We need a tethered, tracked crawler for looking inside pipes, tanks and penstocks, dry or flooded. Our inspection customers now send divers or drain the line, and both cost them days. The operator needs a full-HD picture with 10x optical zoom, a view of the whole pipe wall (pan without end, a full turn in under 15 s, at least 250 degrees of tilt), light to see by, and a second view for backing out. The tightest line they own has a 205 mm bore. It must work 150 m under water and from 0 to 50 °C.

It should run at 9 m/min, carry 16 kg of bolted-on tools or ballast, and pull 88 N with that load on. One person lifts it into the manhole, so keep it under 8 kg bare. When it gets stuck they will haul it out by the tether: allow 450 N, back along the pipe or straight up. The tether is the one we already sell, 10 mm thick, and the surface unit feeds it 48 V at up to 120 W. A damaged track has to be changed on site with hand tools.

We'll sell about 60 a year. I want to build one for under £9,000, and I won't spend more than £10,000 on tooling for the whole machine. We have mills, lathes, a grinder, a welding bay, assembly benches and a pressure tank. Outside we can get castings, mouldings, sheet metal work, extrusions, printed parts, gears, heat treatment, plating, anodising and circuit boards.

**Design reasoning**

**What the pipe, the depth and the tether ask**

Three things set the design. A 205 mm bore limits the section. At 150 m the water presses with 1.5 MPa on every wall, window and shaft seal. A 450 N haul on the tether, straight up, bends the whole tail.

The drive need is modest. 88 N shared by two belts at a 25.5 mm pitch radius is 1.12 N m per track, plus belt and seal friction. Grip is harder: 6.8 kg weighs only 67 N, so the full pull depends on the payload's weight.

**Camera above the tracks**

The camera barrel is 89 mm across. Lying low between the tracks would make a flatter machine, but the inner plates stand 70 mm apart. Moving each track out by 9.5 mm leaves the outer plates 0.6 mm from the wall of the 205 mm pipe, with no room yet for brackets.

So the camera lies lengthwise above the tracks, on a spine between them. The machine is 170 mm wide over the plates and 146.5 mm high at the barrel. The electronics housing sits behind the camera and carries the rear camera.

**Tracks that can be hauled backwards**

Each track is 50 mm wide. A 22 mm gearmotor with encoder is 65 mm long, so it lies lengthwise and needs a right-angle stage. A worm would lock when the crawler is hauled out and drag the belts. A 15:30 bevel pair can be driven backwards.

The motor gives 0.9 N m, so the axle has 1.7 N m after losses, and 3 N m at peak. That is 2 × 1.7 / 0.0255 = 133 N at the belts, which leaves 45 N for friction.

Hauled motors feed power back. At 26.5 V on the 24 V rail a 15 ohm resistor switches in and takes about 47 W (26.5² / 15).

The case is split on the motor's axis, so motor and shaft are laid in and closed on an O-ring. The 10 mm shaft runs in two 6800 bearings behind pressure seals, and a second lip keeps silt away from each seal. The belt's drive lugs have broad middles that run between the wheel rims, because a round pipe pushes the tracks sideways.

**Pan and tilt under pressure**

Pan without end rules out a wound-up cable, so a slip ring sits in the fork's hollow spindle. Pressure on the 35 mm pan seal pushes the fork inward with 1.5 × π/4 × 35² = 1.44 kN. Two 30 × 42 mm bearings and a spiral ring carry that. The seal runs on a hardened, replaceable 420 sleeve, since its lip would wear the aluminium spindle.

The pan motor gives 0.26 N m through 98:18 teeth, or 1.25 N m after losses. The head is carried on its own centre, so most of this is there for seal friction.

The fork's arms are 6 mm thick and the tilt motor is 12 mm, so the motor rides in the head. Its pinion walks round a fixed 90-tooth gear: 0.1 × 5 gives 0.4 N m after losses. Tilt is ±140 degrees, with a pin in a slot as the hard stop.

Head, fork and barrel share one air space, so one port tests them all. The four head lamps toe out by 25 degrees to light the wall as well as the way ahead. At 50 °C the lamps need a heat path, so their boards are bonded to the head's front shell.

**The tail and the tether**

The tether is held in a clamp on a swinging arm, pivoted at axle height, 30 mm up. I estimate the centre of mass 39 mm ahead of the rear axle. The nose then lifts at 67 × 39 / 30 = 87 N. Held at the housing's height, 70 mm, it would lift at 37 N.

For 450 N straight up, the aluminium tow frame is 32 × 12 mm at its neck. With the clamp 250 mm behind the spine's end, that gives 450 × 250 / 768 = 146 MPa, against a yield of about 240.

The spine is 12 mm plate of duplex stainless steel. Its weight sits between the tracks, where it helps grip. The tail stays aluminium to keep it light.

**Sixty a year, £10,000 of tooling**

Dies for a dozen pressure shells would spend the tooling money several times over. The shells, side plates and track brackets are therefore milled or turned from 6061 bar and anodised. Stainless shells would weigh nearly three times as much and break the 8 kg limit.

- Spine, tow frame and wear strips are laser-cut.
- Drive shafts and trunnions are 420, hardened and ground.
- The pan and tilt gears are hobbed brass.
- The belt is the one piece that needs a mould: rubber pressed round a bought aramid carcass.

Left and right tracks use the same pieces. Motors, bearings, seals, windows, cameras, slip ring, modem and connectors are bought.

**Boards and leads**

The tether's 48 V becomes 24 V for motors and lamps and 12 V for cameras. One board drives the tracks and another, in the barrel, drives pan and tilt. The bus comes into each board on a 7-way plug and leaves on a 6-way one, so the two can't be swapped. Short leads with wet-mate plugs join the tracks to the housing, and the camera to the rear camera's body on its lid.

**Building and mending it**

1. Each track is closed, leak tested, then given its wheels, belt and plates.
2. The head is closed and hung in the fork; then the pan bearings, gear, slip ring and barrel follow.
3. Housing, tow gear and the post for the modem's can go on the tow frame, and the frame on the spine.
4. Tracks and camera follow, then the plugs, the can and the tether.

The camera lifts out after its plug is drawn and its jaw removed, which bares the track screws under it. A track then comes off with two M5 screws and one plug.

**Check against the brief**

- **205 mm bore:** the rigid parts fit on the drawing, to be tried in a pipe. The outer plates clear the wall by 3 mm and the cable tie on the termination can by about 5 mm. The tie's head sits on top: at the side it would clear the wall by only about 1 mm, and a slight swing of the tail would scrape it along. The flexible whip beside the can is drawn about 19 mm past the wall and must be tied aside; its new route and tie aren't in the model yet. Tools on the outer plates need a bigger pipe.
- **Under 8 kg:** met on an estimate of 6.8 kg; to be weighed.
- **16 kg payload:** met for strength, on three M5 threads under the spine or four in each outer plate: 157 N is at most 52 N a thread, and an M5 bears over 1 kN. The gap between the tracks, 62 × 40 × 190 mm, holds less than 4 kg of steel, so most of a 16 kg ballast must ride outside them. In the 205 mm bore the full payload, and the full pull that needs its weight, are missed unless the load reaches out ahead of the crawler, where it can tip the nose down. Do you need 16 kg and 88 N in that line, or only in wider ones? If there too, a carrier for costly tungsten alloy has to be worked out first, in the gap and over the tracks beside the camera: 16 kg at 17.5 kg per litre needs 0.9 litres. Weight that high could roll the crawler in the pipe, so this is to be tested.
- **88 N pull:** the motors meet it. With the payload it needs a friction coefficient of 88 / 224 = 0.39 in a dry pipe. Under water, buoyancy takes some of that grip and pressure adds seal friction, so the pull there is to be tested. Bare, the tracks slip first.
- **9 m/min:** only just reached on paper; 340 degrees/s at 25.5 mm is 151 mm/s, against 150. Whether the motor keeps that speed under load isn't shown: its speed curve has to be checked, and a faster gearhead chosen if it drops.
- **150 m:** the shaft seals are rated at 25 bar. The barrel, 3.5 mm thick at its front end, sees 1.5 × 44.5 / 3.5 = 19 MPa. The thin middle of the arm cover is the highest I find, at about 131 MPa against a yield of about 240. To be tested in the tank.
- **450 N haul:** met by the sums, back along the pipe and straight up. Beside the rear track screws, where a payload thread also cuts the plate, the spine sees 450 × 343 / 833 = 185 MPa, and 316 plate yields at about 205. That is too close for a machine hauled up a manhole, so the spine is cut from duplex 1.4462, which yields at about 450, or 2.4 times the stress; the plate costs more and is harder to tap. The tow frame now has the smaller margin, 240 / 146 = 1.6. A hard sideways pull is a weak spot, to be tested: the tow frame hangs on three M5 screws in one line.
- **Pan and tilt:** endless pan, 12 s a turn, 280 degrees of tilt: met by the ratios. Seal friction at full depth is to be tested.
- **Picture and rear view:** met by the bought cameras, both 1920 × 1080 and the front one with 10x optical zoom. The light, from four LEDs ahead and two behind, is to be tested in a pipe.
- **10 mm tether:** met; it ends in a moulded boot whose 11 mm square neck lies in the clamp.
- **48 V, 120 W:** with every load at its limit I add up 91 W before converter losses. Converters that lose a tenth make that about 101 W: inside the 120 W, but over the 2 A fuse's 96 W. The fuse must go up or the motors' current limits down, and a long stall is then to be tested.
- **0 to 50 °C:** to be tested, above all the lamps in still air.
- **Track change on site:** met with hex keys, but the camera has to come out first.
- **Cost and tooling:** not costed. Bar stock, shared track pieces, bought drives and a single mould serve it, but parts and mould have to be quoted against the £9,000 and £10,000 before release.

The model doesn't yet have the whip's new route and tie, the change to the fuse or the current limits, or the tungsten carrier.

design.py (build123d, millimetres) builds the pieces and their assembly, and ends with product, the parts list, where each made piece names the folder of its shop programs. Its other words: bodies: what moves as one, the first standing still; joins: how the copies of a body hold; joints: a tree, each at 0 in the pose drawn; holds_by: the pair that keeps a setting, or hand, or load; stops: copies that meet at the end of a range; couples: gears, screws, belts and cables; rolls: how it runs on the floor; cables: drawn only; order: each copy with the way it comes from, and how far; show: about six seconds of the product at work; slack: loose by nature, but captive; along: threaded on before the wire is fixed; carries: the load of its use; yearly: how many are made in a year; spec: the ratings, loads, sizes and flows of such a product; drives: what moves each axis; tools: tool points with their payload. Part 1 of 4:

FILE: design.py
"""Tethered twin-track pipe inspection crawler with a pan-and-tilt zoom camera.

It drives toward -y. The tilt axis lies at y = 0. Camera pieces have their origin at the centre of the ball.
Track pieces have theirs on the drive axle, X toward the idler and Z across, and both tracks share them.
"""

import math
from collections import namedtuple

from build123d import *


# ---------------------------------------------------------------- general
CAMERA_Z = 102  # height of the pan axis
PITCH = {2: 0.4, 2.5: 0.45, 3: 0.5, 4: 0.7, 5: 0.8}
CLEARANCE = {2: 2.4, 2.5: 2.9, 3: 3.4, 4: 4.5, 5: 5.5}
CAP_HEAD = {2: (3.8, 1.5), 2.5: (4.5, 2), 3: (5.5, 2.5), 4: (7, 3), 5: (8.5, 4)}  # ISO 4762: head, key
GLAND = {1: (1.4, 0.75), 1.5: (2, 1.15), 2: (2.7, 1.55)}  # O-ring cord: groove width, depth
PORT_D, PORT_PITCH = 11.11, 1.27  # 7/16-20 UNF port of a wet-mate bulkhead connector
DRILL_POINT = 140
PRESS, BUSH_PRESS = 0.006, 0.03  # off the radius of a seat for a bearing or a seal, and for a plain bush
K5, M5, G6 = 0.003, 0.004, 0.005  # on the radius of a shaft that is pressed into a bearing, and off one that slides in
SIDES, HANDS = (1, -1), ("left", "right")
PX, NX, PY, NY, PZ, NZ = (1, 0, 0), (-1, 0, 0), (0, 1, 0), (0, -1, 0), (0, 0, 1), (0, 0, -1)

# ---------------------------------------------------------------- track unit
TRACK_X, AXLE_Y, AXLE_Z, WHEELBASE = 60, 66, 30, 130
LUG_PITCH, LUG_R, WHEEL_TEETH, BELT_LUGS = 10, 2.5, 16, 42  # drive lugs inside the belt
WHEEL_R = WHEEL_TEETH * LUG_PITCH / (2 * math.pi) - 1  # the cords lie 1 mm outside the wheel
BELT_W, BELT_BACK, CLEATS, CLEAT_ROOT, CLEAT_TOP = 35, 27, 28, 7.5, 6
GUIDE_ROOT, GUIDE_TIP, GUIDE_H, GUIDE_LAND, GUIDE_PLAY = 7.6, 6, 2.6, 0.6, 0.2  # the lugs' broad middles run between the wheels' rims and take the side thrust of a pipe's wall
CARCASS_W, CARCASS_T = 31, 1.4  # the belt's cords and their fabric facing
RIM_Z, RECESS_D, WEB_Z, HUB_D, HUB_Z, PIN_Z = 11.5, 26, 19, 32, 24.7, 21.9  # sprocket
EXCLUDER_D, EXCLUDER_W = 32, 4  # a lip in each sprocket runs on the case's boss and keeps silt from the pressure seal; the room between them is packed with grease
CASE_R, CASE_END, CASE_Z, NECK_Z, NECK_R, BOSS_D, BOSS_Z = 19.9, 103, 18, 11, 25.5, 25, 18.5  # sealed case
GEAR_ROOM_R, GEAR_ROOM_Z, MOTOR_ROOM_Y, MOTOR_ROOM_Z, MOTOR_ROOM_END = 13, 8.7, 11.5, 12, 97
MOUNT_X, MOUNT_T, MOUNT_Y, MOUNT_R, MOTOR_PILOT, MOTOR_SCREW_Y = 15, 13, 13.2, 1.6, 11, 9.5
SHAFT_D, SHAFT_END, SHAFT_BEARING_D, SHAFT_BEARING_Z, SHAFT_SEAL_Z = 10, 24.7, 19, 8.8, 14.5  # 6800 bearings
BEVEL_M, BEVEL_PINION, BEVEL_WHEEL, BEVEL_FACE = 0.8, 15, 30, 4
BEVEL_HUB_D, BEVEL_BEARING_D, BEVEL_BEARING_W, TRACK_MOTOR_SHAFT = 7, 14, 5, 4  # a 687 bearing takes the pinion's load off the motor
PLATE_R, PLATE_T, PLATE_CORNER, PLATE_BEVEL = 25, 7, 16, 5
PLATE_Z = CASE_Z + PLATE_T
OUTER_HALF, OUTER_FLAT, OUTER_SLOPE = 23.5, 14, 33  # the outer plate's edges stay 3 mm clear of the wall of a 205 mm pipe
STRIP_X, STRIP_L, STRIP_T, STRIP_GRIP, STRIP_SLOT = 27, 74, 1, 1.5, 1.7  # wear strips lie 1 mm off the belt's lugs, and bear only on an obstacle
AXLE_FLATS, AXLE_END, JACK_X, JACK_Z = 8, 24.5, 120, 21.5  # belt tensioner
CASE_SCREWS = [(x, s * 16.7) for x in (42, 68, 94) for s in SIDES]
CASE_DOWELS, CASE_DOWEL_DEPTH = [(50, 16.7), (77, -16.7)], 5.5
PLATE_SCREWS = [(x, s * 14.5) for x in (34, 99) for s in SIDES]
BRACKET_SCREWS = [(x, s * 10) for x in (24, 108) for s in SIDES]
TRACK_PORT_X, TRACK_VENT_X = 88, 53
SOCKET_FLANGE, SOCKET_FLANGE_T, SOCKET_SPIGOT, SOCKET_SCREW_Y = (36, 16), 2.5, 11, 14.5  # the flange sets the socket's key, and so the elbow plug, rearward
BRACKET_T, BRACKET_Y, LUG_X, LUG_END, LUG_Y, LUG_TIP, LUG_SCREWS, LUG_SCREW_Z = 4, 16, 40, 75, 10, 50, (47, 68), 43.5

# ---------------------------------------------------------------- chassis
SPINE_Z, SPINE_T, SPINE_HALF, SPINE_FRONT, SPINE_END = AXLE_Z + LUG_Y, 12, 24, 70, 226
DECK_Z = SPINE_Z + SPINE_T
PAYLOAD_Y, PAYLOAD_PITCH = AXLE_Y + WHEELBASE / 2, 20  # three M5 under the middle of the tracks, for ballast, magnets or tools
SADDLE_Y, SADDLE_W, SADDLE_R, SADDLE_TIP, SLIT_ANGLE, SLIT, PINCH_R, JAW_LUG_R, JAW_LUG_T = 166, 24, 50.5, 20, -30, 0.8, 54, 60.5, 6.8
CRADLE_Y, CRADLE_W, SADDLE_SCREW_X, INDEX_Y, INDEX_TIP = 76, 28, 18.5, SADDLE_Y + SADDLE_W / 2, 42.6
CRADLE_SCREW_Y, SADDLE_SCREW_Y = CRADLE_Y + CRADLE_W / 2, SADDLE_Y + 16  # the saddle's screws stand behind the tracks' plugs
LIP_W, LIP_R = 2, 42.9  # the cradle's lip bears on the pan housing's cone, ahead of the camera's centre of mass

# ---------------------------------------------------------------- camera
BARREL_R, BARREL_Y, BARREL_END, BARREL_FLAT, FLAT_FROM, FLAT_TO, FLAT_ANGLE = 44.5, 91, 203, 43.6, 114, 178, 29
SCORE_Y, SCORE_W, SCORE_DEPTH = 199.5, 0.7, 0.3  # the fine seam round the barrel's rear end
BARREL_LAND, BARREL_THREAD, BARREL_PITCH, CAP_SPIGOT = 82, 80, 1.5, 73
CAP_END, CAP_SEAT, CAP_SCREW_R = 221, 209, 40.5
SEAM_Y, SEAM_R, RING_FLAT, RING_FLAT_END = 75, 42.5, 42.6, 89.5
RING_FACE, RING_PILOT, PAN_SEAL_Y, PAN_SEAL_D, PAN_SEAL_OD = 106, 70, 81.2, 35, 47
SLEEVE_Y, SLEEVE_SEAL_Y = 80, 84  # the pan seal's hardened sleeve and the O-ring under it
SPINDLE_D, PAN_BEARING_D, PAN_BEARING_W, PAN_BEARING_Y, CIRCLIP_Y = 30, 42, 7, (89, 110), 117
MODULE, PINION_TEETH, PAN_TEETH, TILT_TEETH, PINION_BORE = 0.5, 18, 98, 90, 3
PAN_CENTRES, TILT_CENTRES = MODULE * (PAN_TEETH + PINION_TEETH) / 2, MODULE * (TILT_TEETH + PINION_TEETH) / 2
PAN_GEAR_L, PAN_KEY_Y, NUT_THREAD, SPINDLE_END, HOME_R = 9, 120.3, 25, 131, 20.5
BULKHEAD_Y, BULKHEAD_T, BULKHEAD_SCREW_R, PAN_SCREW_R, SLIP_RING_SCREW_R = 132, 3, 31, 6.3, 9.6
BULKHEAD_SEAT, BULKHEAD_END = RING_FACE + 2.5, BULKHEAD_Y + BULKHEAD_T
FORK_R, ARM_IN, ARM_OUT, CROTCH_Y, CROTCH_R, COVER_T, COVER_END = 43.5, 31, 37, 71, 46, 3, 74
COVER_R, COVER_EDGE = 22.5, 2
COVER_SCREWS = [(-17.2, 0), (18, 17), (18, -17), (64, 17), (64, -17)]
CHANNEL_W, CHANNEL_X, CHANNEL_END, WIRE_WAY_Y = 8, 33.5, 63.5, 83  # wire way in the right arm
BAY_Y, BAY_END, BAY_W, HEAD_PLUG_Y, HEAD_PLUG_D, HEAD_PLUG_L, TILT_HOME = 15, 57, 20, 33, 4, 20, (20, -6.5)  # its bay for the head's plug and the tilt's home switch
TRUNNION_D, TRUNNION_X, FLANGE_X, FLANGE_L, FLANGE_W, KEYED_D = 14, 26.5, 35, 21, 17, 8
DRIVE_FLANGE_L, FLANGE_SCREW_Z = 29, 11  # two countersunk screws hold the drive trunnion without play
BALL_R, BALL_X, SPLIT_Y = 44.5, 30.5, 13
HEAD_ROOM_X, HEAD_BEARING_D, HEAD_BEARING_X, TILT_GEAR_X, TILT_MOTOR_X = 20.5, 21, 21.5, 16.2, 11.5
BACKUP_T, BACKUP_LAND_R, BACKUP_RELIEF = 1, 9.4, 0.2  # a washer takes each tilt seal's thrust to the bearing's outer ring, clear of its shield and inner ring
TILT_RANGE, STOP_R, STOP_D, STOP_DEPTH = 140, 13.5, 2.5, 2
SHELL_SCREWS = [(s * 12.3, t * 36.8) for s in SIDES for t in SIDES]
SHELL_DOWELS, SHELL_DOWEL_DEPTH = [(0, 37), (4, -37)], 4.5
SHELL_SEAT, SHELL_FLOOR, STRAP_X, STRAP_Z = 16, 22, 7, 10.5
LENS_THREAD, LENS_PITCH, LENS_FACE, LENS_RING_T, LENS_OPENING, WINDOW_T = 28, 0.75, -42.3, 3.3, 22, 2.5
WINDOW_Y = LENS_FACE + LENS_RING_T
LAMP_AZIMUTH, LAMP_WELL_D, SCOOP_R, SCOOP_AT, SCOOP_Y = 28, 19, 9, 36.5, -21  # each floodlight's oval mouth is a well, and a scoop that lets its light out along the lens axis
LAMP_TOE, LAMP_OFFSET, LAMP_FACE = 25, 25, 29.5  # the lamps look ahead, toed out to light the pipe's wall too
LAMP_THREAD, LAMP_PITCH, LAMP_RING_T = 16, 0.5, 2.2
PANE_D, PANE_T, PANE_OPENING, PANE_SEAL_R = 15, 2, 12, 6.25  # the windows of all six lamps and of the rear camera
LAMP_BOARD_D, LAMP_BOARD_T, LAMP_DEPTH, LAMP_WIRE_X, LAMP_WIRE_D = 9.6, 1, 3.6, -3.6, 2.5
BLOCK_FLOOR, BLOCK_FOOT_Y, BLOCK_SCREWS, BLOCK_FOOT_SCREWS = -18, 1, [(-9, 13), (9, 13)], [(-5.5, -25), (5.5, -25)]  # zoom block
CAMERA_PORT, CAMERA_VENT = (-10, 20), (18, 14)

# ---------------------------------------------------------------- tail
BOX_X, BOX_Y, BOX_END, BOX_CUT, BOX_BOTTOM, BOX_TOP, LID_T, LID_EDGE, BOX_WAIST = 46, 281, 355, 22, 52, 92, 6, 0.6, 39.5
LID_SCREWS = [(s * 41.5, y) for s in SIDES for y in (307, 340)]
BOX_FLOOR, LEDGE_Z, LEDGE_X, SUMP_Z, BOX_SCREWS = 58, 54, 21, 51, [(s * 25, y) for s in SIDES for y in (316, 332)]
BOX_PORTS, TETHER_PORT, BOX_VENT = [(14, 72), (-14, 72)], (-22, 70), (20, 70)
BOARD_W, BOARD_H, BOARD_T, BOARD_Y, STANDOFF_L, CAMERA_BOARD_Z = 60, 42, 1.6, 325, 18, 2
BOARD_HOLES = [(s * 26, t * 17) for s in SIDES for t in SIDES]
POWER_PLUGS = {"tether": (-12.5, 15.5), "bus": (0, -16.5), "brake": (17, -16.5)}  # keyed headers
BRAKE_AT, BRAKE_T, BRAKE_REACH = (-3, 294), 3.2, 12.8  # the brake resistor lies on the floor of the front bay; its hole, thickness and the way to its pins are those of a TO-220
LEAD_PLUG_W, LEAD_PLUG_T, LEAD_PLUG_IN, LEAD_PLUG_OUT, LEAD_SOCKET_T, LEAD_SOCKET_L = 9, 2.4, 4.5, 2.5, 3.6, 9  # keyed plugs in the motors' and the video leads
PLUG_TOP, LEAD_RISE = 9.8, 4.7  # a mated JST XH plug, and the bend of the wires that leave it upward
DRIVE_PLUGS = {"bus in": (0, -16.5), "bus out": (1.25, 16.5), "motor a": (25.5, 0), "motor b": (-25.5, 0), "lamp": (-16, 16.5), "sensor": (16, 16.5)}
REAR_X, REAR_Y, REAR_END, REAR_TOP, REAR_Z, HOOD_END, HOOD_TOP, REAR_PORT_X = 21, 321, 353, 132, 116, 368, 135, -4
LID_TOP = BOX_TOP + LID_T
REAR_SCREWS = [(s * 13, y) for s in SIDES for y in (331, 343)]
HOOD_SCREWS = [(s * x, z) for s in SIDES for x, z in ((17.5, 102), (16, 126))]
REAR_EYE, REAR_LAMPS = (0, 123), [(s * 9.3, 108.5) for s in SIDES]  # camera and lamps have a window each, with metal between them
REAR_WELL_Y, WIRE_BUSH_D = 332, 11
FRAME_SCREW_YS, FRAME_T, FRAME_Y, FRAME_END, FRAME_HALF, POST_H = (186, 202, 218), 12, 178, 383, 16, 42  # frame and spine bear the tether's 450 N straight up
FRAME_Z = SPINE_Z - FRAME_T
TETHER_D = 10
PIVOT_Y, PIVOT_Z, PIVOT_D, PIVOT_L = 394, AXLE_Z, 6, 30  # the tether pulls at the height of the axles, so the tracks slip before the nose lifts
TOW_W, TOW_T, TOW_HEEL, TOW_SLOT, TOW_LIFT = PIVOT_L - 0.2, 14, 7, 18, 17
TOW_DOWN, TOW_UP, TOW_WEB, TOW_WEB_END = -4, 35, 16, 30  # the arm's web lies flat on the lug's chin or under its beak
TOW_LUG_Y, TOW_LUG_TOP, TOW_LUG_BOTTOM, TOW_LUG_SCREW_YS = 356, 55, 17, (364, 376)
GRIP_Y, GRIP_L, GRIP_T, GRIP_SQUARE = 88, 24, 9, 11  # the clamp on the tow arm; its square bed holds the tether against twist
GRIP_SCREWS = [(s * 9.5, t * 7) for s in SIDES for t in SIDES]
CAN_R, CAN_L, CAN_CAP_L, CAN_YAW, CAN_AT, INLINE_AT, TIE_AT, TIE_DIP, INLINE_R = 16.5, 72, 6, 13, (70, 318), 50, 48, 12, 8
CLIP_AT, CLIP_R, CLIP_W, CLIP_REACH = 65, 19, 12, 25

# ---------------------------------------------------------------- holes
Bore = namedtuple("Bore", "at way d depth through thread pitch ream sink head", defaults=(True, 0, 0, False, 0, None))


def plain(at, way, d, depth, through=True):
    return Bore(at, way, d, depth, through)


def clear(at, way, m, depth, head=None):
    """Clearance hole for a screw; head is a counterbore's diameter and depth."""
    return Bore(at, way, CLEARANCE[m], depth, head=head)


def sunk(at, way, m, depth):
    """Clearance hole with the countersink for ISO 10642."""
    return Bore(at, way, CLEARANCE[m], depth, sink=round(2.24 * m + 0.1, 1))


def tapped(at, way, m, depth, through=False, pitch=None):
    """A blind thread is drilled two pitches deeper than it is tapped."""
    pitch = pitch or PITCH[m]
    return Bore(at, way, m, depth if through else depth + 2 * pitch, through, depth, pitch)


def reamed(at, way, d, depth, through=False):
    return Bore(at, way, d, depth, through, ream=True)


def port(at, way, depth):
    return tapped(at, way, PORT_D, depth, True, PORT_PITCH)


def pilot(hole):
    """The drill that goes before the tap or reamer."""
    return round((hole.d - hole.pitch) * 20) / 20 if hole.thread else hole.d - 0.2 * hole.ream


def bores(holes):
    for hole in holes:
        r, drill_r = hole.d / 2, pilot(hole) / 2
        if hole.head:
            rim = [(hole.head[0] / 2, 0), (hole.head[0] / 2, hole.head[1]), (r, hole.head[1])]
        else:
            rim = [(hole.sink / 2, 0), (r, hole.sink / 2 - r)] if hole.sink else [(r, 0)]
        if hole.through:
            tip = [(r, hole.depth), (0, hole.depth)]
        else:
            full, end = hole.thread or hole.depth, hole.depth + 0.7 * hole.ream
            tip = [(r, full), (drill_r, full), (drill_r, end), (0, end + drill_r / math.tan(math.radians(DRILL_POINT / 2)))]
        outline = Plane(hole.at, z_dir=hole.way) * Plane.XZ.location * rounded([(0, 0), *rim, *dict.fromkeys(tip)])
        revolve(outline, axis=Axis(hole.at, hole.way), mode=Mode.SUBTRACT)


# ---------------------------------------------------------------- sketches
def polar(r, degrees):
    return r * math.cos(math.radians(degrees)), r * math.sin(math.radians(degrees))


def rounded(corners):
    """A face through corners (x, y), or (x, y, radius) where they are round."""
    edges, ends = [], []
    for before, here, after in zip(corners[-1:] + corners[:-1], corners, corners[1:] + corners[:1]):
        p = Vector(here[:2])
        if len(here) == 2:
            ends.append((p, None, p))
            continue
        a, b = (Vector(before[:2]) - p).normalized(), (Vector(after[:2]) - p).normalized()
        half = math.radians(a.get_angle(b)) / 2
        back = here[2] / math.tan(half)
        ends.append((p + a * back, p + (a + b).normalized() * (here[2] / math.sin(half) - here[2]), p + b * back))
    for (start, middle, end), (following, _, _) in zip(ends, ends[1:] + ends[:1]):
        if middle:
            edges.append(Edge.make_three_point_arc(start, middle, end))
        if (following - end).length > 1e-6:
            edges.append(Edge.make_line(end, following))
    return Face(Wire(edges))


def both_sides(corners):
    """The right half of an outline, and its mirror image."""
    return [*corners, *[(-x, *rest) for x, *rest in reversed(corners)]]


def oblong(x0, x1, y0, y1, r):
    return rounded([(x0, y0, r), (x1, y0, r), (x1, y1, r), (x0, y1, r)])


def oval(size, more=0, at=(0, 0)):
    x, y = size[0] / 2 + more, size[1] / 2 + more
    return oblong(at[0] - x, at[0] + x, at[1] - y, at[1] + y, y)


def upright(size, more=0):
    """An oval whose length lies along y."""
    return Rot(0, 0, 90) * oval(size, more)


def dowel_slot(dowels):
    """The second of two dowels lies in a short slot that points at the first."""
    (x0, y0), (x1, y1) = dowels
    return Pos(x1, y1) * Rot(0, 0, math.degrees(math.atan2(y1 - y0, x1 - x0))) * oval((3, 2.02))


def disc(r, at=(0, 0)):
    return Face(Wire.make_circle(r, Plane((*at, 0))))


def grown(face, by):
    return Face(face.outer_wire().offset_2d(by))


def on_x(x):
    """Sketch plane across X: its axes are y and z."""
    return Plane.YZ.offset(x)


def on_y(y):
    """Sketch plane across Y: its axes are x and z, and it looks toward -y."""
    return Plane.XZ.offset(-y)


def on_z(z):
    return Plane.XY.offset(z)


def pad(face, plane, height, mode=Mode.ADD):
    extrude(plane * face, amount=abs(height), dir=plane.z_dir * math.copysign(1, height), mode=mode)


def pocket(face, plane, height):
    pad(face, plane, height, Mode.SUBTRACT)


def seal_groove(loop, cord, plane, way):
    """Groove for a face O-ring that follows the outline of loop."""
    width, depth = GLAND[cord]
    pocket(Face(grown(loop, width / 2).outer_wire(), [grown(loop, -width / 2).outer_wire()]), plane, way * depth)


def ring_groove(r, start, cord, play=0.03):
    """The four corners of a radial O-ring groove in a spigot whose bore has the radius r."""
    width, depth = GLAND[cord]
    return [(r - play, start), (r - depth, start), (r - depth, start + width), (r - play, start + width)]


def on_ball(r, y, arc=True):
    """A corner of a turned outline on the sphere r about the origin; with arc, the outline comes along the sphere."""
    return (math.sqrt(r * r - y * y), y, r)[: 2 + arc]


def spin(outside, inside=(), axis=Axis.Z):
    """Revolves an outline given as (radius, height) corners outside and inside, both with rising height."""
    corners = [*outside, *reversed(inside or [(0, outside[0][1]), (0, outside[-1][1])])]
    corners = [c for before, c in zip(corners[-1:] + corners[:-1], corners) if c[:2] != before[:2]]
    place = lambda c: Vector(c[0], 0, 0) + axis.direction * c[1]
    edges = [
        Edge.make_three_point_arc(place(a), (place(a) + place(b)).normalized() * b[2], place(b)) if len(b) > 2 else Edge.make_line(place(a), place(b))
        for a, b in zip(corners, corners[1:] + corners[:1])
    ]
    revolve(Face(Wire(edges)), axis=axis)


def tube(r, z0, z1, edge=0.3):
    """A plain length with both edges broken; edge is negative in a bore."""
    return [(r - edge, z0), (r, z0 + abs(edge)), (r, z1 - abs(edge)), (r - edge, z1)]


def flank(teeth, module, backlash, r):
    """Half the angle that an involute tooth fills at the radius r, in radians."""
    involute = lambda angle: math.tan(angle) - angle
    base = module * teeth / 2 * math.cos(math.radians(20))
    return (math.pi / 2 - backlash / module) / teeth + involute(math.radians(20)) - involute(math.acos(min(base / r, 1)))


BACKLASH = 0.04  # off each tooth


def spur_outline(teeth):
    pitch_r = MODULE * teeth / 2
    root, tip = pitch_r - 1.25 * MODULE, pitch_r + MODULE
    foot = max(root, pitch_r * math.cos(math.radians(20)))
    edges = []
    for k in range(teeth):
        spot = lambda r, side, tooth=k: Vector(*polar(r, 360 * tooth / teeth + side * math.degrees(flank(teeth, MODULE, BACKLASH, r))))
        for side in (-1, 1):
            edges.append(Edge.make_three_point_arc(spot(foot, side), spot((foot + tip) / 2, side), spot(tip, side)))
            if foot > root:
                edges.append(Edge.make_line(spot(root, side), spot(foot, side)))
        edges.append(Edge.make_three_point_arc(spot(tip, -1), spot(tip, 0), spot(tip, 1)))
        edges.append(Edge.make_line(spot(root, 1), spot(root, -1, k + 1)))
    return Face(Wire(edges))


def aim(at, way, across=None):
    """A place whose z axis points along way."""
    return Plane(at, x_dir=across, z_dir=way).location


def seats(holes, frame=Location(), lift=0):
    """Where the heads of screws bear in those holes."""
    return [frame * aim(Vector(h.at) + Vector(h.way) * ((h.head[1] if h.head else 0) - lift), -Vector(h.way)) for h in holes]


# ================================================================ track unit
CASE_SEAL = rounded([(-15.5, -15.5, 15.5), (30, -15.5, 10), (37, -13.6, 10), (99.2, -13.6, 5.5), (99.2, 13.6, 5.5), (37, 13.6, 10), (30, 15.5, 10), (-15.5, 15.5, 15.5)])
PLATE_TAPS = [tapped((x, y, CASE_Z), NZ, 3, 7) for x, y in PLATE_SCREWS]
TRACK_SOCKET = Bore((TRACK_PORT_X, 0, CASE_Z), NZ, SOCKET_SPIGOT, CASE_Z - MOTOR_ROOM_Z, ream=True, sink=SOCKET_SPIGOT + 0.8)
SOCKET_TAPS = [tapped((TRACK_PORT_X, s * SOCKET_SCREW_Y, CASE_Z), NZ, 2.5, 6.5) for s in SIDES]
BEARING_FLOOR = SHAFT_BEARING_Z + 5.05  # the bearings' outer rings slide into H7 seats, with a little end play
TRACK_VENT = tapped((TRACK_VENT_X, 0, CASE_Z), NZ, 5, CASE_Z - MOTOR_ROOM_Z, True)
CASE_BOLTS = [clear((x, y, CASE_Z), NZ, 2.5, CASE_Z, (4.8, 3)) for x, y in CASE_SCREWS]
TRACK_HOUSING_HOLES = [*PLATE_TAPS, TRACK_SOCKET, *SOCKET_TAPS, *[tapped((x, y, 0), PZ, 2.5, 6) for x, y in CASE_SCREWS], *[reamed((x, -y, 0), PZ, 2, 5) for x, y in CASE_DOWELS]]
TRACK_COVER_HOLES = [*PLATE_TAPS, TRACK_VENT, *CASE_BOLTS, reamed((*CASE_DOWELS[0], 0), PZ, 2, CASE_DOWEL_DEPTH)]


def case_half():
    """What both halves of the sealed drive case have in common; Z = 0 is the joint, on the motor's axis."""
    motor_x, seat_r = MOUNT_X + MOUNT_T, SHAFT_BEARING_D / 2 - PRESS
    with BuildPart() as half:
        pad(rounded([(-CASE_R, -CASE_R, CASE_R), (CASE_END, -CASE_R, 3), (CASE_END, CASE_R, 3), (-CASE_R, CASE_R, CASE_R)]), on_z(0), CASE_Z)
        pocket(disc(NECK_R), on_z(NECK_Z), CASE_Z)  # room for the sprocket
        pad(disc(BOSS_D / 2), on_z(NECK_Z), BOSS_Z - NECK_Z)
        with BuildSketch():  # bevel gears, the mount's groove and the motor
            Circle(GEAR_ROOM_R)
            add(oblong(0, MOUNT_X + 5, -MOTOR_SCREW_Y - 2.5, MOTOR_SCREW_Y + 2.5, 3.5))
            add(rounded([(MOUNT_X + 1, -MOTOR_ROOM_Y), (MOTOR_ROOM_END, -MOTOR_ROOM_Y, 3.5), (MOTOR_ROOM_END, MOTOR_ROOM_Y, 3.5), (MOUNT_X + 1, MOTOR_ROOM_Y)]))
            add(oblong(MOUNT_X - 0.03, motor_x + 0.03, -MOUNT_Y - 0.03, MOUNT_Y + 0.03, MOUNT_R + 0.03))
        extrude(amount=GEAR_ROOM_Z, mode=Mode.SUBTRACT)
        pocket(oblong(motor_x - 0.3, MOTOR_ROOM_END, -MOTOR_ROOM_Y, MOTOR_ROOM_Y, 3.5), on_z(GEAR_ROOM_Z), MOTOR_ROOM_Z - GEAR_ROOM_Z)
        pocket(disc(SHAFT_BEARING_D / 2), on_z(0), BEARING_FLOOR)
        pocket(disc(8.25), on_z(0), BOSS_Z)
        pocket(disc(seat_r), on_z(SHAFT_SEAL_Z), BOSS_Z)
        chamfer([e for e in half.edges().filter_by(GeomType.CIRCLE) if abs(e.radius - seat_r) < 2 * PRESS and round(e.arc_center.Z, 1) in (GEAR_ROOM_Z, BOSS_Z)], 0.3)
        chamfer(half.edges().filter_by(GeomType.CIRCLE).group_by(Axis.Z)[-1].sort_by(SortBy.RADIUS)[-1], 0.3)  # lead-in for the excluder
    return half.part


def make_track_housing():
    with BuildPart() as housing:
        add(case_half())
        seal_groove(CASE_SEAL, 1.5, on_z(0), 1)
        bores(TRACK_HOUSING_HOLES)
    return housing.part


def make_track_cover():
    with BuildPart() as cover:
        add(case_half())
        pocket(dowel_slot(CASE_DOWELS), on_z(0), CASE_DOWEL_DEPTH)
        bores(TRACK_COVER_HOLES)
    return cover.part


PLATE_SINKS = [sunk((x, y, PLATE_Z), NZ, 3, PLATE_T) for x, y in PLATE_SCREWS]
PLATE_BOLTS = [clear((x, y, PLATE_Z), NZ, 3, PLATE_T, (6, 5)) for x, y in PLATE_SCREWS]
JACK_WAY = plain((WHEELBASE + PLATE_R, 0, JACK_Z), NX, 3.4, PLATE_R - 8)
MOUNTING_TAPS = [tapped((x, y, PLATE_Z), NZ, 5, PLATE_T, True) for x, y in BRACKET_SCREWS]  # inside for the bracket, outside for a payload's carrier
OUTER_PLATE_HOLES = [*PLATE_BOLTS, JACK_WAY, *MOUNTING_TAPS, plain((TRACK_VENT_X, 0, PLATE_Z), NZ, 11, PLATE_T)]
INNER_PLATE_HOLES = [*PLATE_SINKS, JACK_WAY, *MOUNTING_TAPS]


def side_plate(half, flat, slope):
    """Half is half its height, and flat half that of the face between its two bevels."""
    slot_y = CASE_R + STRIP_T + 0.1 - STRIP_SLOT / 2
    with BuildPart() as plate:
        pad(oblong(-PLATE_R, WHEELBASE + PLATE_R, -half, half, PLATE_CORNER), on_z(CASE_Z), PLATE_T)
        for s in SIDES:
            bevel = rounded([(s * flat, PLATE_Z), (s * half, PLATE_Z - (half - flat) * math.tan(math.radians(slope))), (s * half, PLATE_Z)])
            pocket(bevel, on_x(-PLATE_R), WHEELBASE + 2 * PLATE_R)
            pocket(oval((STRIP_L + 2.4, STRIP_SLOT), at=(STRIP_X + STRIP_L / 2, s * slot_y)), on_z(CASE_Z), STRIP_GRIP)
        pocket(disc(HUB_D / 2 + 0.5), on_z(CASE_Z), PLATE_T)
        pocket(oblong(JACK_X, WHEELBASE + 9, -AXLE_FLATS / 2 - 0.03, AXLE_FLATS / 2 + 0.03, 2.2), on_z(CASE_Z), PLATE_T)  # the idler's axle slides here
    return plate.part


def make_outer_side_plate():
    with BuildPart() as plate:
        add(side_plate(OUTER_HALF, OUTER_FLAT, OUTER_SLOPE))
        bores(OUTER_PLATE_HOLES)
    return plate.part


def make_inner_side_plate():
    with BuildPart() as plate:
        add(side_plate(PLATE_R, PLATE_R - PLATE_BEVEL, 45))
        pocket(disc(10, (TRACK_PORT_X, 0)), on_z(CASE_Z), PLATE_T)  # for the socket
        pocket(Pos(TRACK_PORT_X, 0) * upright(SOCKET_FLANGE, 0.3), on_z(CASE_Z), SOCKET_FLANGE_T + 0.2)  # for its flange
        bores(INNER_PLATE_HOLES)
    return plate.part


MOUNT_HOLES = [clear((MOUNT_X, s * MOTOR_SCREW_Y, 0), PX, 2, MOUNT_T) for s in SIDES]


def make_motor_mount():
    with BuildPart() as mount:
        pad(oblong(MOUNT_X, MOUNT_X + MOUNT_T, -MOUNT_Y, MOUNT_Y, MOUNT_R), on_z(0.05 - GEAR_ROOM_Z), 2 * GEAR_ROOM_Z - 0.1)
        pocket(disc(MOTOR_PILOT / 2 + 0.02), on_x(MOUNT_X), MOUNT_T)
        pocket(disc(BEVEL_BEARING_D / 2 - PRESS), on_x(MOUNT_X), BEVEL_BEARING_W)
        bores(MOUNT_HOLES)
    return mount.part


BEVEL_HUB_Z, JOURNAL_END, JOURNAL_R, LAND_R = 3, 14, SHAFT_D / 2 + K5, SHAFT_D / 2 - 0.015  # hardened and ground; the bearings pass loosely over the seals' lands
DRIVE_SHAFT = [
    (4.3, -SHAFT_END), (LAND_R, 0.7 - SHAFT_END), (LAND_R, -JOURNAL_END), (JOURNAL_R, -JOURNAL_END), (JOURNAL_R, BEVEL_HUB_Z), (6.3, BEVEL_HUB_Z), (6.3, SHAFT_BEARING_Z),
    (JOURNAL_R, SHAFT_BEARING_Z), (JOURNAL_R, JOURNAL_END), (LAND_R, JOURNAL_END), (LAND_R, SHAFT_END - 0.7), (4.3, SHAFT_END),
]
DRIVE_SHAFT_HOLES = [plain((0, 6, 0), NY, 3, 12), *[Bore((0, s * JOURNAL_R, z), (0, -s, 0), 3, SHAFT_D, sink=3.8) for z in (-PIN_Z, PIN_Z) for s in SIDES]]  # countersunk where the seals pass


def make_drive_shaft():
    with BuildPart() as shaft:
        spin(DRIVE_SHAFT)
        bores(DRIVE_SHAFT_HOLES)
    return shaft.part


def lug_seats(z0, z1):
    """The hollows in which the belt's lugs lie."""
    with BuildSketch(on_z(z0), mode=Mode.PRIVATE) as hollows:
        with PolarLocations(WHEEL_R, WHEEL_TEETH, 180 / WHEEL_TEETH):
            Circle(LUG_R + 0.2)
    extrude(hollows.sketch, amount=z1 - z0, mode=Mode.SUBTRACT)


SPROCKET = [*tube(WHEEL_R, RIM_Z, BELT_W / 2), (HUB_D / 2, BELT_W / 2), (HUB_D / 2, HUB_Z - 1), (HUB_D / 2 - 1, HUB_Z)]
EXCLUDER_R, EXCLUDER_Z = EXCLUDER_D / 2 - PRESS, RIM_Z + EXCLUDER_W
SPROCKET_BORE = [
    (EXCLUDER_R + 0.3, RIM_Z), (EXCLUDER_R, RIM_Z + 0.3), (EXCLUDER_R, EXCLUDER_Z), (RECESS_D / 2, EXCLUDER_Z), (RECESS_D / 2, WEB_Z), *tube(SHAFT_D / 2, WEB_Z, HUB_Z, -0.3),
]
SPROCKET_HOLES = [plain((0, HUB_D / 2, PIN_Z), NY, 3, HUB_D)]


def make_sprocket():
    with BuildPart() as sprocket:
        spin(SPROCKET, SPROCKET_BORE)
        lug_seats(RIM_Z, BELT_W / 2)
        bores(SPROCKET_HOLES)
    return sprocket.part


BUSH_Z = 16.8
IDLER = [*tube(WHEEL_R, -BELT_W / 2, -RIM_Z)[:2], (WHEEL_R, -RIM_Z), (19, -RIM_Z), (19, RIM_Z), (WHEEL_R, RIM_Z), *tube(WHEEL_R, RIM_Z, BELT_W / 2)[2:]]
IDLER_BORE = [(10, -BELT_W / 2), (10, -BUSH_Z), *tube(6 - BUSH_PRESS, -BUSH_Z, BUSH_Z, -0.3), (10, BUSH_Z), (10, BELT_W / 2)]


def make_idler():
    with BuildPart() as idler:
        spin(IDLER, IDLER_BORE)
        lug_seats(-BELT_W / 2, BELT_W / 2)
    return idler.part


IDLER_AXLE = tube(SHAFT_D / 2 - 0.03, -AXLE_END, AXLE_END, 0.5)
IDLER_AXLE_HOLES = [tapped((SHAFT_D / 2, 0, s * JACK_Z), NX, 3, SHAFT_D, True) for s in SIDES]


def make_idler_axle():
    with BuildPart() as axle:
        spin(IDLER_AXLE)
        with Locations(*[(0, s * (AXLE_FLATS / 2 + 1), t * (CASE_Z - 0.1 + 4)) for s in SIDES for t in SIDES]):
            Box(SHAFT_D, 2, 8, mode=Mode.SUBTRACT)  # flats that slide in the plates
        bores(IDLER_AXLE_HOLES)
    return axle.part


def make_wear_strip():
    with BuildPart() as strip:
        pad(oblong(0, STRIP_L, 0.2 - CASE_Z - STRIP_GRIP, CASE_Z + STRIP_GRIP - 0.2, 1), on_z(0), STRIP_T)
    return strip.part


def round_the_track(count, r, first):
    """Evenly spaced places at the radius r round both wheels, X pointing outward."""
    bend, places = WHEEL_TEETH * LUG_PITCH / 2, []
    for k in range(count):
        turn, run = divmod((k + first) * BELT_LUGS * LUG_PITCH / count, bend + WHEELBASE)
        angle = 90 + 180 * min(run / bend, 1)
        x, y = polar(r, angle)
        places.append(Pos(WHEELBASE * turn, 0) * Rot(0, 0, 180 * turn) * Location((x + max(run - bend, 0), y), angle))
    return places


def track_band(outer_r):
    """A band round both wheels."""
    outside, inside = [oblong(-r, WHEELBASE + r, -r, r, r).outer_wire() for r in (outer_r, WHEEL_R)]
    return Face(outside, [inside])


def make_belt_carcass():  # it lies on the mould's core, and the rubber is pressed through and round it
    with BuildPart() as carcass:
        pad(track_band(WHEEL_R + CARCASS_T), on_z(-CARCASS_W / 2), CARCASS_W)
    return carcass.part


def make_track_belt():
    with BuildPart() as belt:
        with BuildSketch(on_z(-BELT_W / 2)):
            add(track_band(BELT_BACK))
            with Locations(*round_the_track(BELT_LUGS, WHEEL_R, 0.5)):
                Circle(LUG_R)
            with Locations(*round_the_track(CLEATS, 0, 0.5)):
                add(rounded([(BELT_BACK - 0.6, -CLEAT_ROOT / 2), (AXLE_Z, -CLEAT_TOP / 2, 0.6), (AXLE_Z, CLEAT_TOP / 2, 0.6), (BELT_BACK - 0.6, CLEAT_ROOT / 2)]))
        extrude(amount=BELT_W)
        with BuildSketch(on_z(GUIDE_PLAY - RIM_Z)):
            with Locations(*round_the_track(BELT_LUGS, WHEEL_R, 0.5)):
                add(rounded([(r, s * w / 2) for s in SIDES for r, w in ((-GUIDE_H, GUIDE_TIP), (-GUIDE_LAND, GUIDE_ROOT), (0.2, GUIDE_ROOT))[::s]]))
        extrude(amount=2 * (RIM_Z - GUIDE_PLAY))
        add(make_belt_carcass(), mode=Mode.SUBTRACT)
    return belt.part


SHOULDER_Z = TRACK_X - SPINE_HALF - 0.1
BRACKET_BOLTS = [clear((x, y, PLATE_Z + BRACKET_T), NZ, 5, BRACKET_T) for x, y in BRACKET_SCREWS]
BRACKET_HOLES = [*BRACKET_BOLTS, *[tapped((x, LUG_Y, LUG_SCREW_Z), NY, 5, 2 * LUG_Y, True) for x in LUG_SCREWS]]


def make_track_bracket():
    with BuildPart() as bracket:
        pad(oblong(16, 116, -BRACKET_Y, BRACKET_Y, 6), on_z(PLATE_Z), BRACKET_T)
        pad(rounded([(LUG_X, -BRACKET_Y), (LUG_END, -BRACKET_Y), (LUG_END, BRACKET_Y), (LUG_X, BRACKET_Y)]), on_z(PLATE_Z), SHOULDER_Z - PLATE_Z)
        pad(oblong(LUG_X, LUG_END, -LUG_Y, LUG_Y, 2), on_z(SHOULDER_Z), LUG_TIP - SHOULDER_Z)  # the spine lies on this, against the shoulder
        pocket(disc(11, (TRACK_PORT_X, 0)), on_z(PLATE_Z), BRACKET_T)
        bores(BRACKET_HOLES)
    return bracket.part


# ================================================================ chassis
SADDLE_BOLTS = [clear((s * SADDLE_SCREW_X, y, SPINE_Z), PZ, 5, SPINE_T) for y in (CRADLE_SCREW_Y, SADDLE_SCREW_Y) for s in SIDES]
LUG_BOLTS = [clear((s * (TRACK_X - LUG_SCREW_Z), AXLE_Y + x, DECK_Z), NZ, 5, SPINE_T) for s in SIDES for x in LUG_SCREWS]
PAYLOAD_YS = [PAYLOAD_Y + k * PAYLOAD_PITCH for k in (-1, 0, 1)]
SPINE_HOLES = [*SADDLE_BOLTS, *LUG_BOLTS, *[tapped((0, y, SPINE_Z), PZ, 5, SPINE_T, True) for y in (*PAYLOAD_YS, *FRAME_SCREW_YS)]]


def make_spine():  # steel over the tracks, where its weight gives grip
    half = [(SPINE_HALF, SPINE_FRONT, 10), (SPINE_HALF, 196, 6), (FRAME_HALF - 3, 214, 10), (FRAME_HALF - 3, SPINE_END, 4)]
    with BuildPart() as spine:
        pad(rounded(both_sides(half)), on_z(SPINE_Z), SPINE_T)
        bores(SPINE_HOLES)
    return spine.part


SLIT_FRAME = Rot(0, -SLIT_ANGLE, 0)  # X runs out along the slit of the camera clamp, Z up its screws
SEAT_DROP = DECK_Z - CAMERA_Z


def in_slit(r, y, up):
    return tuple((SLIT_FRAME * Pos(r, y, up)).position)


def saddle_taps(y):
    return [tapped((s * SADDLE_SCREW_X, y, SEAT_DROP), PZ, 5, 12, True) for s in SIDES]


PINCH_WAY = in_slit(0, 0, -1)
PINCH_YS = (SADDLE_Y + 6, SADDLE_Y + SADDLE_W - 6)
SADDLE_HOLES = [*saddle_taps(SADDLE_SCREW_Y), *[tapped(in_slit(PINCH_R, y, 0), PINCH_WAY, 4, 6.3) for y in PINCH_YS]]
JAW_BOLTS = [clear(in_slit(PINCH_R, y, JAW_LUG_T + 3), PINCH_WAY, 4, JAW_LUG_T + 3, (7.5, 3)) for y in PINCH_YS]
INDEX_HOLE = tapped((SADDLE_R - 0.5, INDEX_Y, 0), NX, 4, SADDLE_R - BARREL_R - 0.3, True)  # its screw keeps the camera upright
JAW_HOLES = [*JAW_BOLTS, INDEX_HOLE]
CRADLE_HOLES = saddle_taps(CRADLE_SCREW_Y)


def make_camera_saddle():
    slit_end = polar(JAW_LUG_R, SLIT_ANGLE)
    with BuildPart() as saddle:
        with BuildSketch(on_y(SADDLE_Y)):
            Circle(SADDLE_R)
            add(rounded([(0, 0), polar(80, 180 - SADDLE_TIP), (-80, SEAT_DROP), (80, SEAT_DROP), polar(80, SLIT_ANGLE)]), mode=Mode.INTERSECT)
            add(rounded([(0, 0), polar(SADDLE_R, 207), (-29, SEAT_DROP, 3), (27, SEAT_DROP, 3), (38, -40.5, 8), (49.5, -35.3, 3), slit_end]))
            Circle(BARREL_R, mode=Mode.SUBTRACT)
        extrude(amount=-SADDLE_W)
        bores(SADDLE_HOLES)
    return saddle.part


def make_clamp_jaw():
    """It stands on its heel outside the screws, so that they draw its arc against the barrel."""
    slit = lambda r, up: in_slit(r, 0, up)[::2]
    with BuildPart() as jaw:
        with BuildSketch(on_y(SADDLE_Y)) as section:
            Circle(SADDLE_R - 0.5)
            add(rounded([slit(0, SLIT), slit(80, SLIT), polar(80, SADDLE_TIP), polar(5, SADDLE_TIP)]), mode=Mode.INTERSECT)
            add(rounded([slit(40, SLIT), slit(JAW_LUG_R - 4.5, SLIT), slit(JAW_LUG_R - 2.5, 0), slit(JAW_LUG_R, 0), (*slit(JAW_LUG_R, JAW_LUG_T), 2), slit(40, JAW_LUG_T)]))
            fillet(section.vertices().sort_by_distance(slit(SADDLE_R, JAW_LUG_T))[0], 3.2)
            Circle(BARREL_R, mode=Mode.SUBTRACT)
        extrude(amount=-SADDLE_W)
        bores(JAW_HOLES)
    return jaw.part


def make_front_cradle():
    with BuildPart() as cradle:
        with BuildSketch(on_y(CRADLE_Y)):
            add(oblong(-28, 28, SEAT_DROP, -36, 2))
            Circle(LIP_R, mode=Mode.SUBTRACT)
        extrude(amount=-CRADLE_W)
        pocket(disc(BARREL_R), on_y(CRADLE_Y + LIP_W), -CRADLE_W)
        bores(CRADLE_HOLES)
    return cradle.part


# ================================================================ camera barrel
BARREL_CORE, BARREL_THREAD_YS = BARREL_THREAD / 2 - 0.8, (99.5, 109)
SCORE = [(BARREL_R, SCORE_Y), (BARREL_R - SCORE_DEPTH, SCORE_Y), (BARREL_R - SCORE_DEPTH, SCORE_Y + SCORE_W), (BARREL_R, SCORE_Y + SCORE_W)]
BARREL = [*tube(BARREL_R, BARREL_Y, BARREL_END, 0.5)[:2], *SCORE, *tube(BARREL_R, BARREL_Y, BARREL_END, 0.5)[2:]]
BARREL_BORE = [
    (BARREL_LAND / 2 + 0.5, BARREL_Y), (BARREL_LAND / 2, BARREL_Y + 1), (BARREL_LAND / 2, 98.5), *[(BARREL_THREAD / 2, y) for y in BARREL_THREAD_YS], (BARREL_CORE, BARREL_THREAD_YS[1]),
    (BARREL_CORE, 187), (CAP_SPIGOT / 2, 190), (CAP_SPIGOT / 2, BARREL_END - 1.2), (CAP_SPIGOT / 2 + 0.6, BARREL_END),
]
CAP_SCREWS = [polar(CAP_SCREW_R, 60 * k) for k in range(6)]
BARREL_HOLES = [*[tapped((x, BARREL_END, z), NY, 3, 7) for x, z in CAP_SCREWS], plain((BARREL_R, INDEX_Y, 0), NX, 4.1, BARREL_R - INDEX_TIP, False)]


def make_barrel():
    with BuildPart() as barrel:
        spin(BARREL, BARREL_BORE, Axis.Y)
        with Locations(*[Rot(0, FLAT_ANGLE + turn, 0) * Pos(0, (FLAT_FROM + FLAT_TO) / 2, BARREL_FLAT + 2) for turn in (0, 180)]):
            Box(30, FLAT_TO - FLAT_FROM, 4, mode=Mode.SUBTRACT)  # spanner flats
        bores(BARREL_HOLES)
    return barrel.part


RING_SEAL_Y, RING_THREAD_Y = 93.3, 100
PAN_HOUSING = [
    (SEAM_R - 0.4, SEAM_Y + 0.5), (SEAM_R, SEAM_Y + 0.9), (BARREL_R, RING_FLAT_END - 1.5), (BARREL_R, BARREL_Y - 0.3), (BARREL_R - 0.3, BARREL_Y), (BARREL_LAND / 2 - 0.03, BARREL_Y),
    *ring_groove(BARREL_LAND / 2, RING_SEAL_Y, 2), (BARREL_LAND / 2 - 0.03, 97), (BARREL_THREAD / 2, 97), (BARREL_THREAD / 2 - 1.1, 97), (BARREL_THREAD / 2 - 1.1, RING_THREAD_Y), (BARREL_THREAD / 2, RING_THREAD_Y),
    (BARREL_THREAD / 2, RING_FACE - 1), (BARREL_THREAD / 2 - 1, RING_FACE), (RING_PILOT / 2 - 0.05, RING_FACE), (RING_PILOT / 2 - 0.05, RING_FACE + 2), (RING_PILOT / 2 - 0.5, BULKHEAD_SEAT),
    (25.5, BULKHEAD_SEAT), (25.5, 121), (25, 121.5),
]
PAN_HOUSING_BORE = [
    (32.5, SEAM_Y + 0.5), (32.5, 80.5), (PAN_SEAL_OD / 2 + 0.4, 80.5), (PAN_SEAL_OD / 2 - PRESS, PAN_SEAL_Y), (PAN_SEAL_OD / 2 - PRESS, PAN_SEAL_Y + 6), (19.5, PAN_SEAL_Y + 6), (19.5, PAN_BEARING_Y[0]),
    (PAN_BEARING_D / 2, PAN_BEARING_Y[0]), (PAN_BEARING_D / 2, CIRCLIP_Y), (22.25, CIRCLIP_Y), (22.25, CIRCLIP_Y + 1.85), (PAN_BEARING_D / 2, CIRCLIP_Y + 1.85), (PAN_BEARING_D / 2, 121), (PAN_BEARING_D / 2 + 0.5, 121.5),
]
BULKHEAD_SCREWS = [polar(BULKHEAD_SCREW_R, angle) for angle in (0, 90, 180)]
PAN_HOUSING_HOLES = [tapped((x, BULKHEAD_SEAT, z), NY, 3, 9.5) for x, z in BULKHEAD_SCREWS]


def make_pan_housing():
    with BuildPart() as housing:
        spin(PAN_HOUSING, PAN_HOUSING_BORE, Axis.Y)
        with Locations(*[Rot(0, 60 * k, 0) * Pos(0, RING_FLAT_END - 10, RING_FLAT + 2) for k in range(6)]):
            Box(30, 20, 4, mode=Mode.SUBTRACT)  # spanner flats
        bores(PAN_HOUSING_HOLES)
    return housing.part


CAP_SEAL_YS = (193, 198)
REAR_CAP = [
    (CAP_SPIGOT / 2 - 0.6, 191), (CAP_SPIGOT / 2 - 0.03, 191.6), *[c for y in CAP_SEAL_YS for c in ring_groove(CAP_SPIGOT / 2, y, 2)], (CAP_SPIGOT / 2 - 0.03, BARREL_END),
    (BARREL_R - 0.5, BARREL_END), (BARREL_R, BARREL_END + 0.5), (BARREL_R, BARREL_END + 3), (41, CAP_END - 2), (39, CAP_END),
]
CAP_WALL_Y = 215

REAR_CAP_BORE = [(31.5, 191), (31, 191.5), (31, CAP_WALL_Y), (0, CAP_WALL_Y), (0, CAP_END)]
CAP_BOLTS = [clear((x, CAP_SEAT, z), NY, 3, CAP_SEAT - BARREL_END) for x, z in CAP_SCREWS]
CAMERA_SOCKET = port((CAMERA_PORT[0], CAP_END, CAMERA_PORT[1]), NY, CAP_END - CAP_WALL_Y)
CAP_VENT = tapped((CAMERA_VENT[0], CAP_END, CAMERA_VENT[1]), NY, 5, CAP_END - CAP_WALL_Y, True)
REAR_CAP_HOLES = [*CAP_BOLTS, CAMERA_SOCKET, CAP_VENT]


def make_rear_cap():
    with BuildPart() as cap:
        spin(REAR_CAP, REAR_CAP_BORE, Axis.Y)
        with BuildSketch(on_y(CAP_SEAT)):  # scallops for the screws' heads
            with PolarLocations(CAP_SCREW_R + 5, len(CAP_SCREWS)):
                SlotCenterToCenter(10, 6.6)
        extrude(amount=CAP_SEAT - CAP_END, mode=Mode.SUBTRACT)
        bores(REAR_CAP_HOLES)
    return cap.part


SPACER_L = PAN_BEARING_Y[1] - PAN_BEARING_Y[0] - PAN_BEARING_W
INNER_SPACER = tube(16.7, 0, SPACER_L, 0.2), tube(SPINDLE_D / 2 + 0.05, 0, SPACER_L, -0.3)
OUTER_SPACER = tube(PAN_BEARING_D / 2 - 0.05, 0, SPACER_L), tube(19.3, 0, SPACER_L, -0.2)


def make_inner_spacer():
    with BuildPart() as spacer:
        spin(*INNER_SPACER)
    return spacer.part


def make_outer_spacer():
    with BuildPart() as spacer:
        spin(*OUTER_SPACER)
    return spacer.part


SLEEVE_L = PAN_BEARING_Y[0] - SLEEVE_Y
SEAL_SLEEVE = [(PAN_SEAL_D / 2 - 0.3, 0), (PAN_SEAL_D / 2, 0.3), (PAN_SEAL_D / 2, SLEEVE_L - 1.5), (16.8, SLEEVE_L)]
SEAL_SLEEVE_BORE = tube(SPINDLE_D / 2, 0, SLEEVE_L, -0.5)


def make_seal_sleeve():  # hardened and ground; the lock nut clamps it with the bearings
    with BuildPart() as sleeve:
        spin(SEAL_SLEEVE, SEAL_SLEEVE_BORE)
    return sleeve.part


def tip_r(teeth):
    return MODULE * (teeth + 2) / 2


PAN_FACE_W, PAN_KEY, TILT_FACE_W, TILT_KEY, PINION_FACE_W, PINION_L = 4, 3, 3, 2, 4, 8
PAN_GEAR = [(16.6, 0), (16.9, 0.3), (16.9, PAN_GEAR_L - PAN_FACE_W), (tip_r(PAN_TEETH), PAN_GEAR_L - PAN_FACE_W), (tip_r(PAN_TEETH), PAN_GEAR_L)]
PAN_LIP_Z, PAN_LIP_R = PAN_GEAR_L - 2, NUT_THREAD / 2 + 0.1  # the lock nut bears on this lip
PAN_GEAR_BORE = [*tube(SPINDLE_D / 2 + 0.01, 0, PAN_GEAR_L, -0.3)[:2], (SPINDLE_D / 2 + 0.01, PAN_LIP_Z), (PAN_LIP_R, PAN_LIP_Z), *tube(PAN_LIP_R, 0, PAN_GEAR_L, -0.3)[2:]]
PAN_GEAR_HOLES = [plain((-HOME_R, 0, PAN_GEAR_L), NZ, 3.05, 2, False)]  # for the home magnet
PAN_KEYWAY = SPINDLE_D / 2 + 0.9
TILT_COLLAR_Z, TILT_GEAR_L, TILT_HUB_R = HEAD_BEARING_X - TILT_GEAR_X, TRUNNION_X - TILT_GEAR_X - 0.2, 5.98  # the hub is bonded into its bearing
TILT_GEAR = [(tip_r(TILT_TEETH), 0), *tube(tip_r(TILT_TEETH), 0, TILT_FACE_W, 0.4)[2:], (7.2, TILT_FACE_W), (7.2, TILT_COLLAR_Z), (TILT_HUB_R, TILT_COLLAR_Z), (TILT_HUB_R, TILT_GEAR_L - 0.3), (5.7, TILT_GEAR_L)]
TILT_GEAR_BORE = tube(KEYED_D / 2 + 0.01, 0, TILT_GEAR_L, -0.3)
TILT_KEYWAY = KEYED_D / 2 + 0.9
PINION = [(3.5, 0), (3.75, 0.25), (3.75, PINION_L - PINION_FACE_W), (tip_r(PINION_TEETH), PINION_L - PINION_FACE_W), (tip_r(PINION_TEETH), PINION_L)]
PINION_HOLE = [(PINION_BORE / 2 + 0.005, 0), (PINION_BORE / 2 + 0.005, PINION_L)]
PINION_SET_ANGLE = 180 / PINION_TEETH
PINION_HOLES = [tapped((*polar(3.75, PINION_SET_ANGLE), 2), (*polar(-1, PINION_SET_ANGLE), 0), 2, 3, True)]


def gear_teeth(teeth, z0, width):
    pocket(Face(disc(tip_r(teeth) + 1).outer_wire(), [spur_outline(teeth).outer_wire()]), on_z(z0), width)


def keyway(width, reach, length):
    pocket(rounded([(0, -width / 2), (reach, -width / 2), (reach, width / 2), (0, width / 2)]), on_z(0), length)


def make_pan_gear():
    with BuildPart() as gear:
        spin(PAN_GEAR, PAN_GEAR_BORE)
        gear_teeth(PAN_TEETH, PAN_GEAR_L - PAN_FACE_W, PAN_FACE_W)
        keyway(PAN_KEY, PAN_KEYWAY, PAN_GEAR_L)
        bores(PAN_GEAR_HOLES)
    return gear.part


def make_tilt_gear():
    with BuildPart() as gear:
        spin(TILT_GEAR, TILT_GEAR_BORE)
        gear_teeth(TILT_TEETH, 0, TILT_FACE_W)
        keyway(TILT_KEY, TILT_KEYWAY, TILT_GEAR_L)
    return gear.part


def make_pinion():
    with BuildPart() as pinion:
        spin(PINION, PINION_HOLE)
        gear_teeth(PINION_TEETH, PINION_L - PINION_FACE_W, PINION_FACE_W)
        bores(PINION_HOLES)
    return pinion.part


PAN_PINION_Y = CIRCLIP_Y + PAN_GEAR_L - PAN_FACE_W + PINION_L
BULKHEAD = tube(38, RING_FACE + 0.3, BULKHEAD_END, 0.5)
BULKHEAD_BORE = [
    (RING_PILOT / 2 + 0.4, RING_FACE + 0.3), (RING_PILOT / 2, RING_FACE + 0.7), (RING_PILOT / 2, BULKHEAD_SEAT), (27.5, BULKHEAD_SEAT), (27, BULKHEAD_SEAT + 0.5), (27, BULKHEAD_Y), (6.3, BULKHEAD_Y), (6.3, BULKHEAD_END),
]
BULKHEAD_BOLTS = [clear((x, BULKHEAD_END, z), NY, 3, BULKHEAD_END - BULKHEAD_SEAT) for x, z in BULKHEAD_SCREWS]
PAN_MOTOR_BOLTS = [sunk((s * PAN_SCREW_R, BULKHEAD_Y, -PAN_CENTRES), PY, 2, BULKHEAD_T) for s in SIDES]
SLIP_RING_SCREWS = [polar(SLIP_RING_SCREW_R, angle) for angle in (90, 210, 330)]
SLIP_RING_TAPS = [tapped((x, BULKHEAD_END, z), NY, 2, BULKHEAD_T, True) for x, z in SLIP_RING_SCREWS]
BULKHEAD_STUDS = [tapped((x, BULKHEAD_END, z + CAMERA_BOARD_Z), NY, 3, 7) for x, z in BOARD_HOLES]
KEY_WAY = plain((0, PAN_PINION_Y - 2, -38), PZ, 3.5, 4)  # a key reaches the pinion's set screw here
BULKHEAD_HOLES = [
    *BULKHEAD_BOLTS, *PAN_MOTOR_BOLTS, *SLIP_RING_TAPS, *BULKHEAD_STUDS,
    reamed((0, BULKHEAD_END, -PAN_CENTRES), NY, 6, BULKHEAD_T, True),  # pilot of the pan motor
    tapped((0, BULKHEAD_END, HOME_R), NY, 5, BULKHEAD_T, True),  # home switch
    KEY_WAY,
]


def make_pan_bulkhead():
    with BuildPart() as bulkhead:
        spin(BULKHEAD, BULKHEAD_BORE, Axis.Y)
        pocket(oblong(-9.5, 9.5, -PAN_CENTRES - 5.3, -20, 4.2), on_y(BULKHEAD_Y), BULKHEAD_Y - BULKHEAD_SEAT)  # room for the pinion and the motor's screws
        bores(BULKHEAD_HOLES)
    return bulkhead.part


# ================================================================ fork
FORK_NOSE = -32
SLIP_BORE_Y, SLIP_STUB_BORE, NUT_Y, NUT_PITCH, NUT_H, KEY_SEAT_Z = 114, 7.4, CIRCLIP_Y + PAN_GEAR_L, 1, 4.5, 2.2 - SPINDLE_D / 2
FORK = [
    on_ball(FORK_R, FORK_NOSE, False), on_ball(FORK_R, 0), (FORK_R, SEAM_Y - 0.8), (FORK_R - 0.8, SEAM_Y), (32, SEAM_Y), (32, SLEEVE_Y), (SPINDLE_D / 2 - G6, SLEEVE_Y),
    *ring_groove(SPINDLE_D / 2, SLEEVE_SEAL_Y, 1.5, G6), (SPINDLE_D / 2 - G6, 123.2), (SPINDLE_D / 2 - 0.4, 123.6), (NUT_THREAD / 2, 123.6), (NUT_THREAD / 2 - 1.1, 123.6), (NUT_THREAD / 2 - 1.1, NUT_Y), (NUT_THREAD / 2, NUT_Y),
    (NUT_THREAD / 2, SPINDLE_END - 0.6), (NUT_THREAD / 2 - 0.6, SPINDLE_END),
]
FORK_BORE = [(0, FORK_NOSE), (0, 78), (SLIP_STUB_BORE / 2, 79.35), (SLIP_STUB_BORE / 2, SLIP_BORE_Y - 1.2), (SLIP_STUB_BORE / 2 + 0.6, SLIP_BORE_Y), (7.5, SLIP_BORE_Y), (7.5, SPINDLE_END)]
AIR_D, AIR_Y, AIR_Z = 2.5, 103, 5.9  # air passes round the slip ring's O-ring, so that the cap's port tests and dries the head too, and the board's sensor watches it
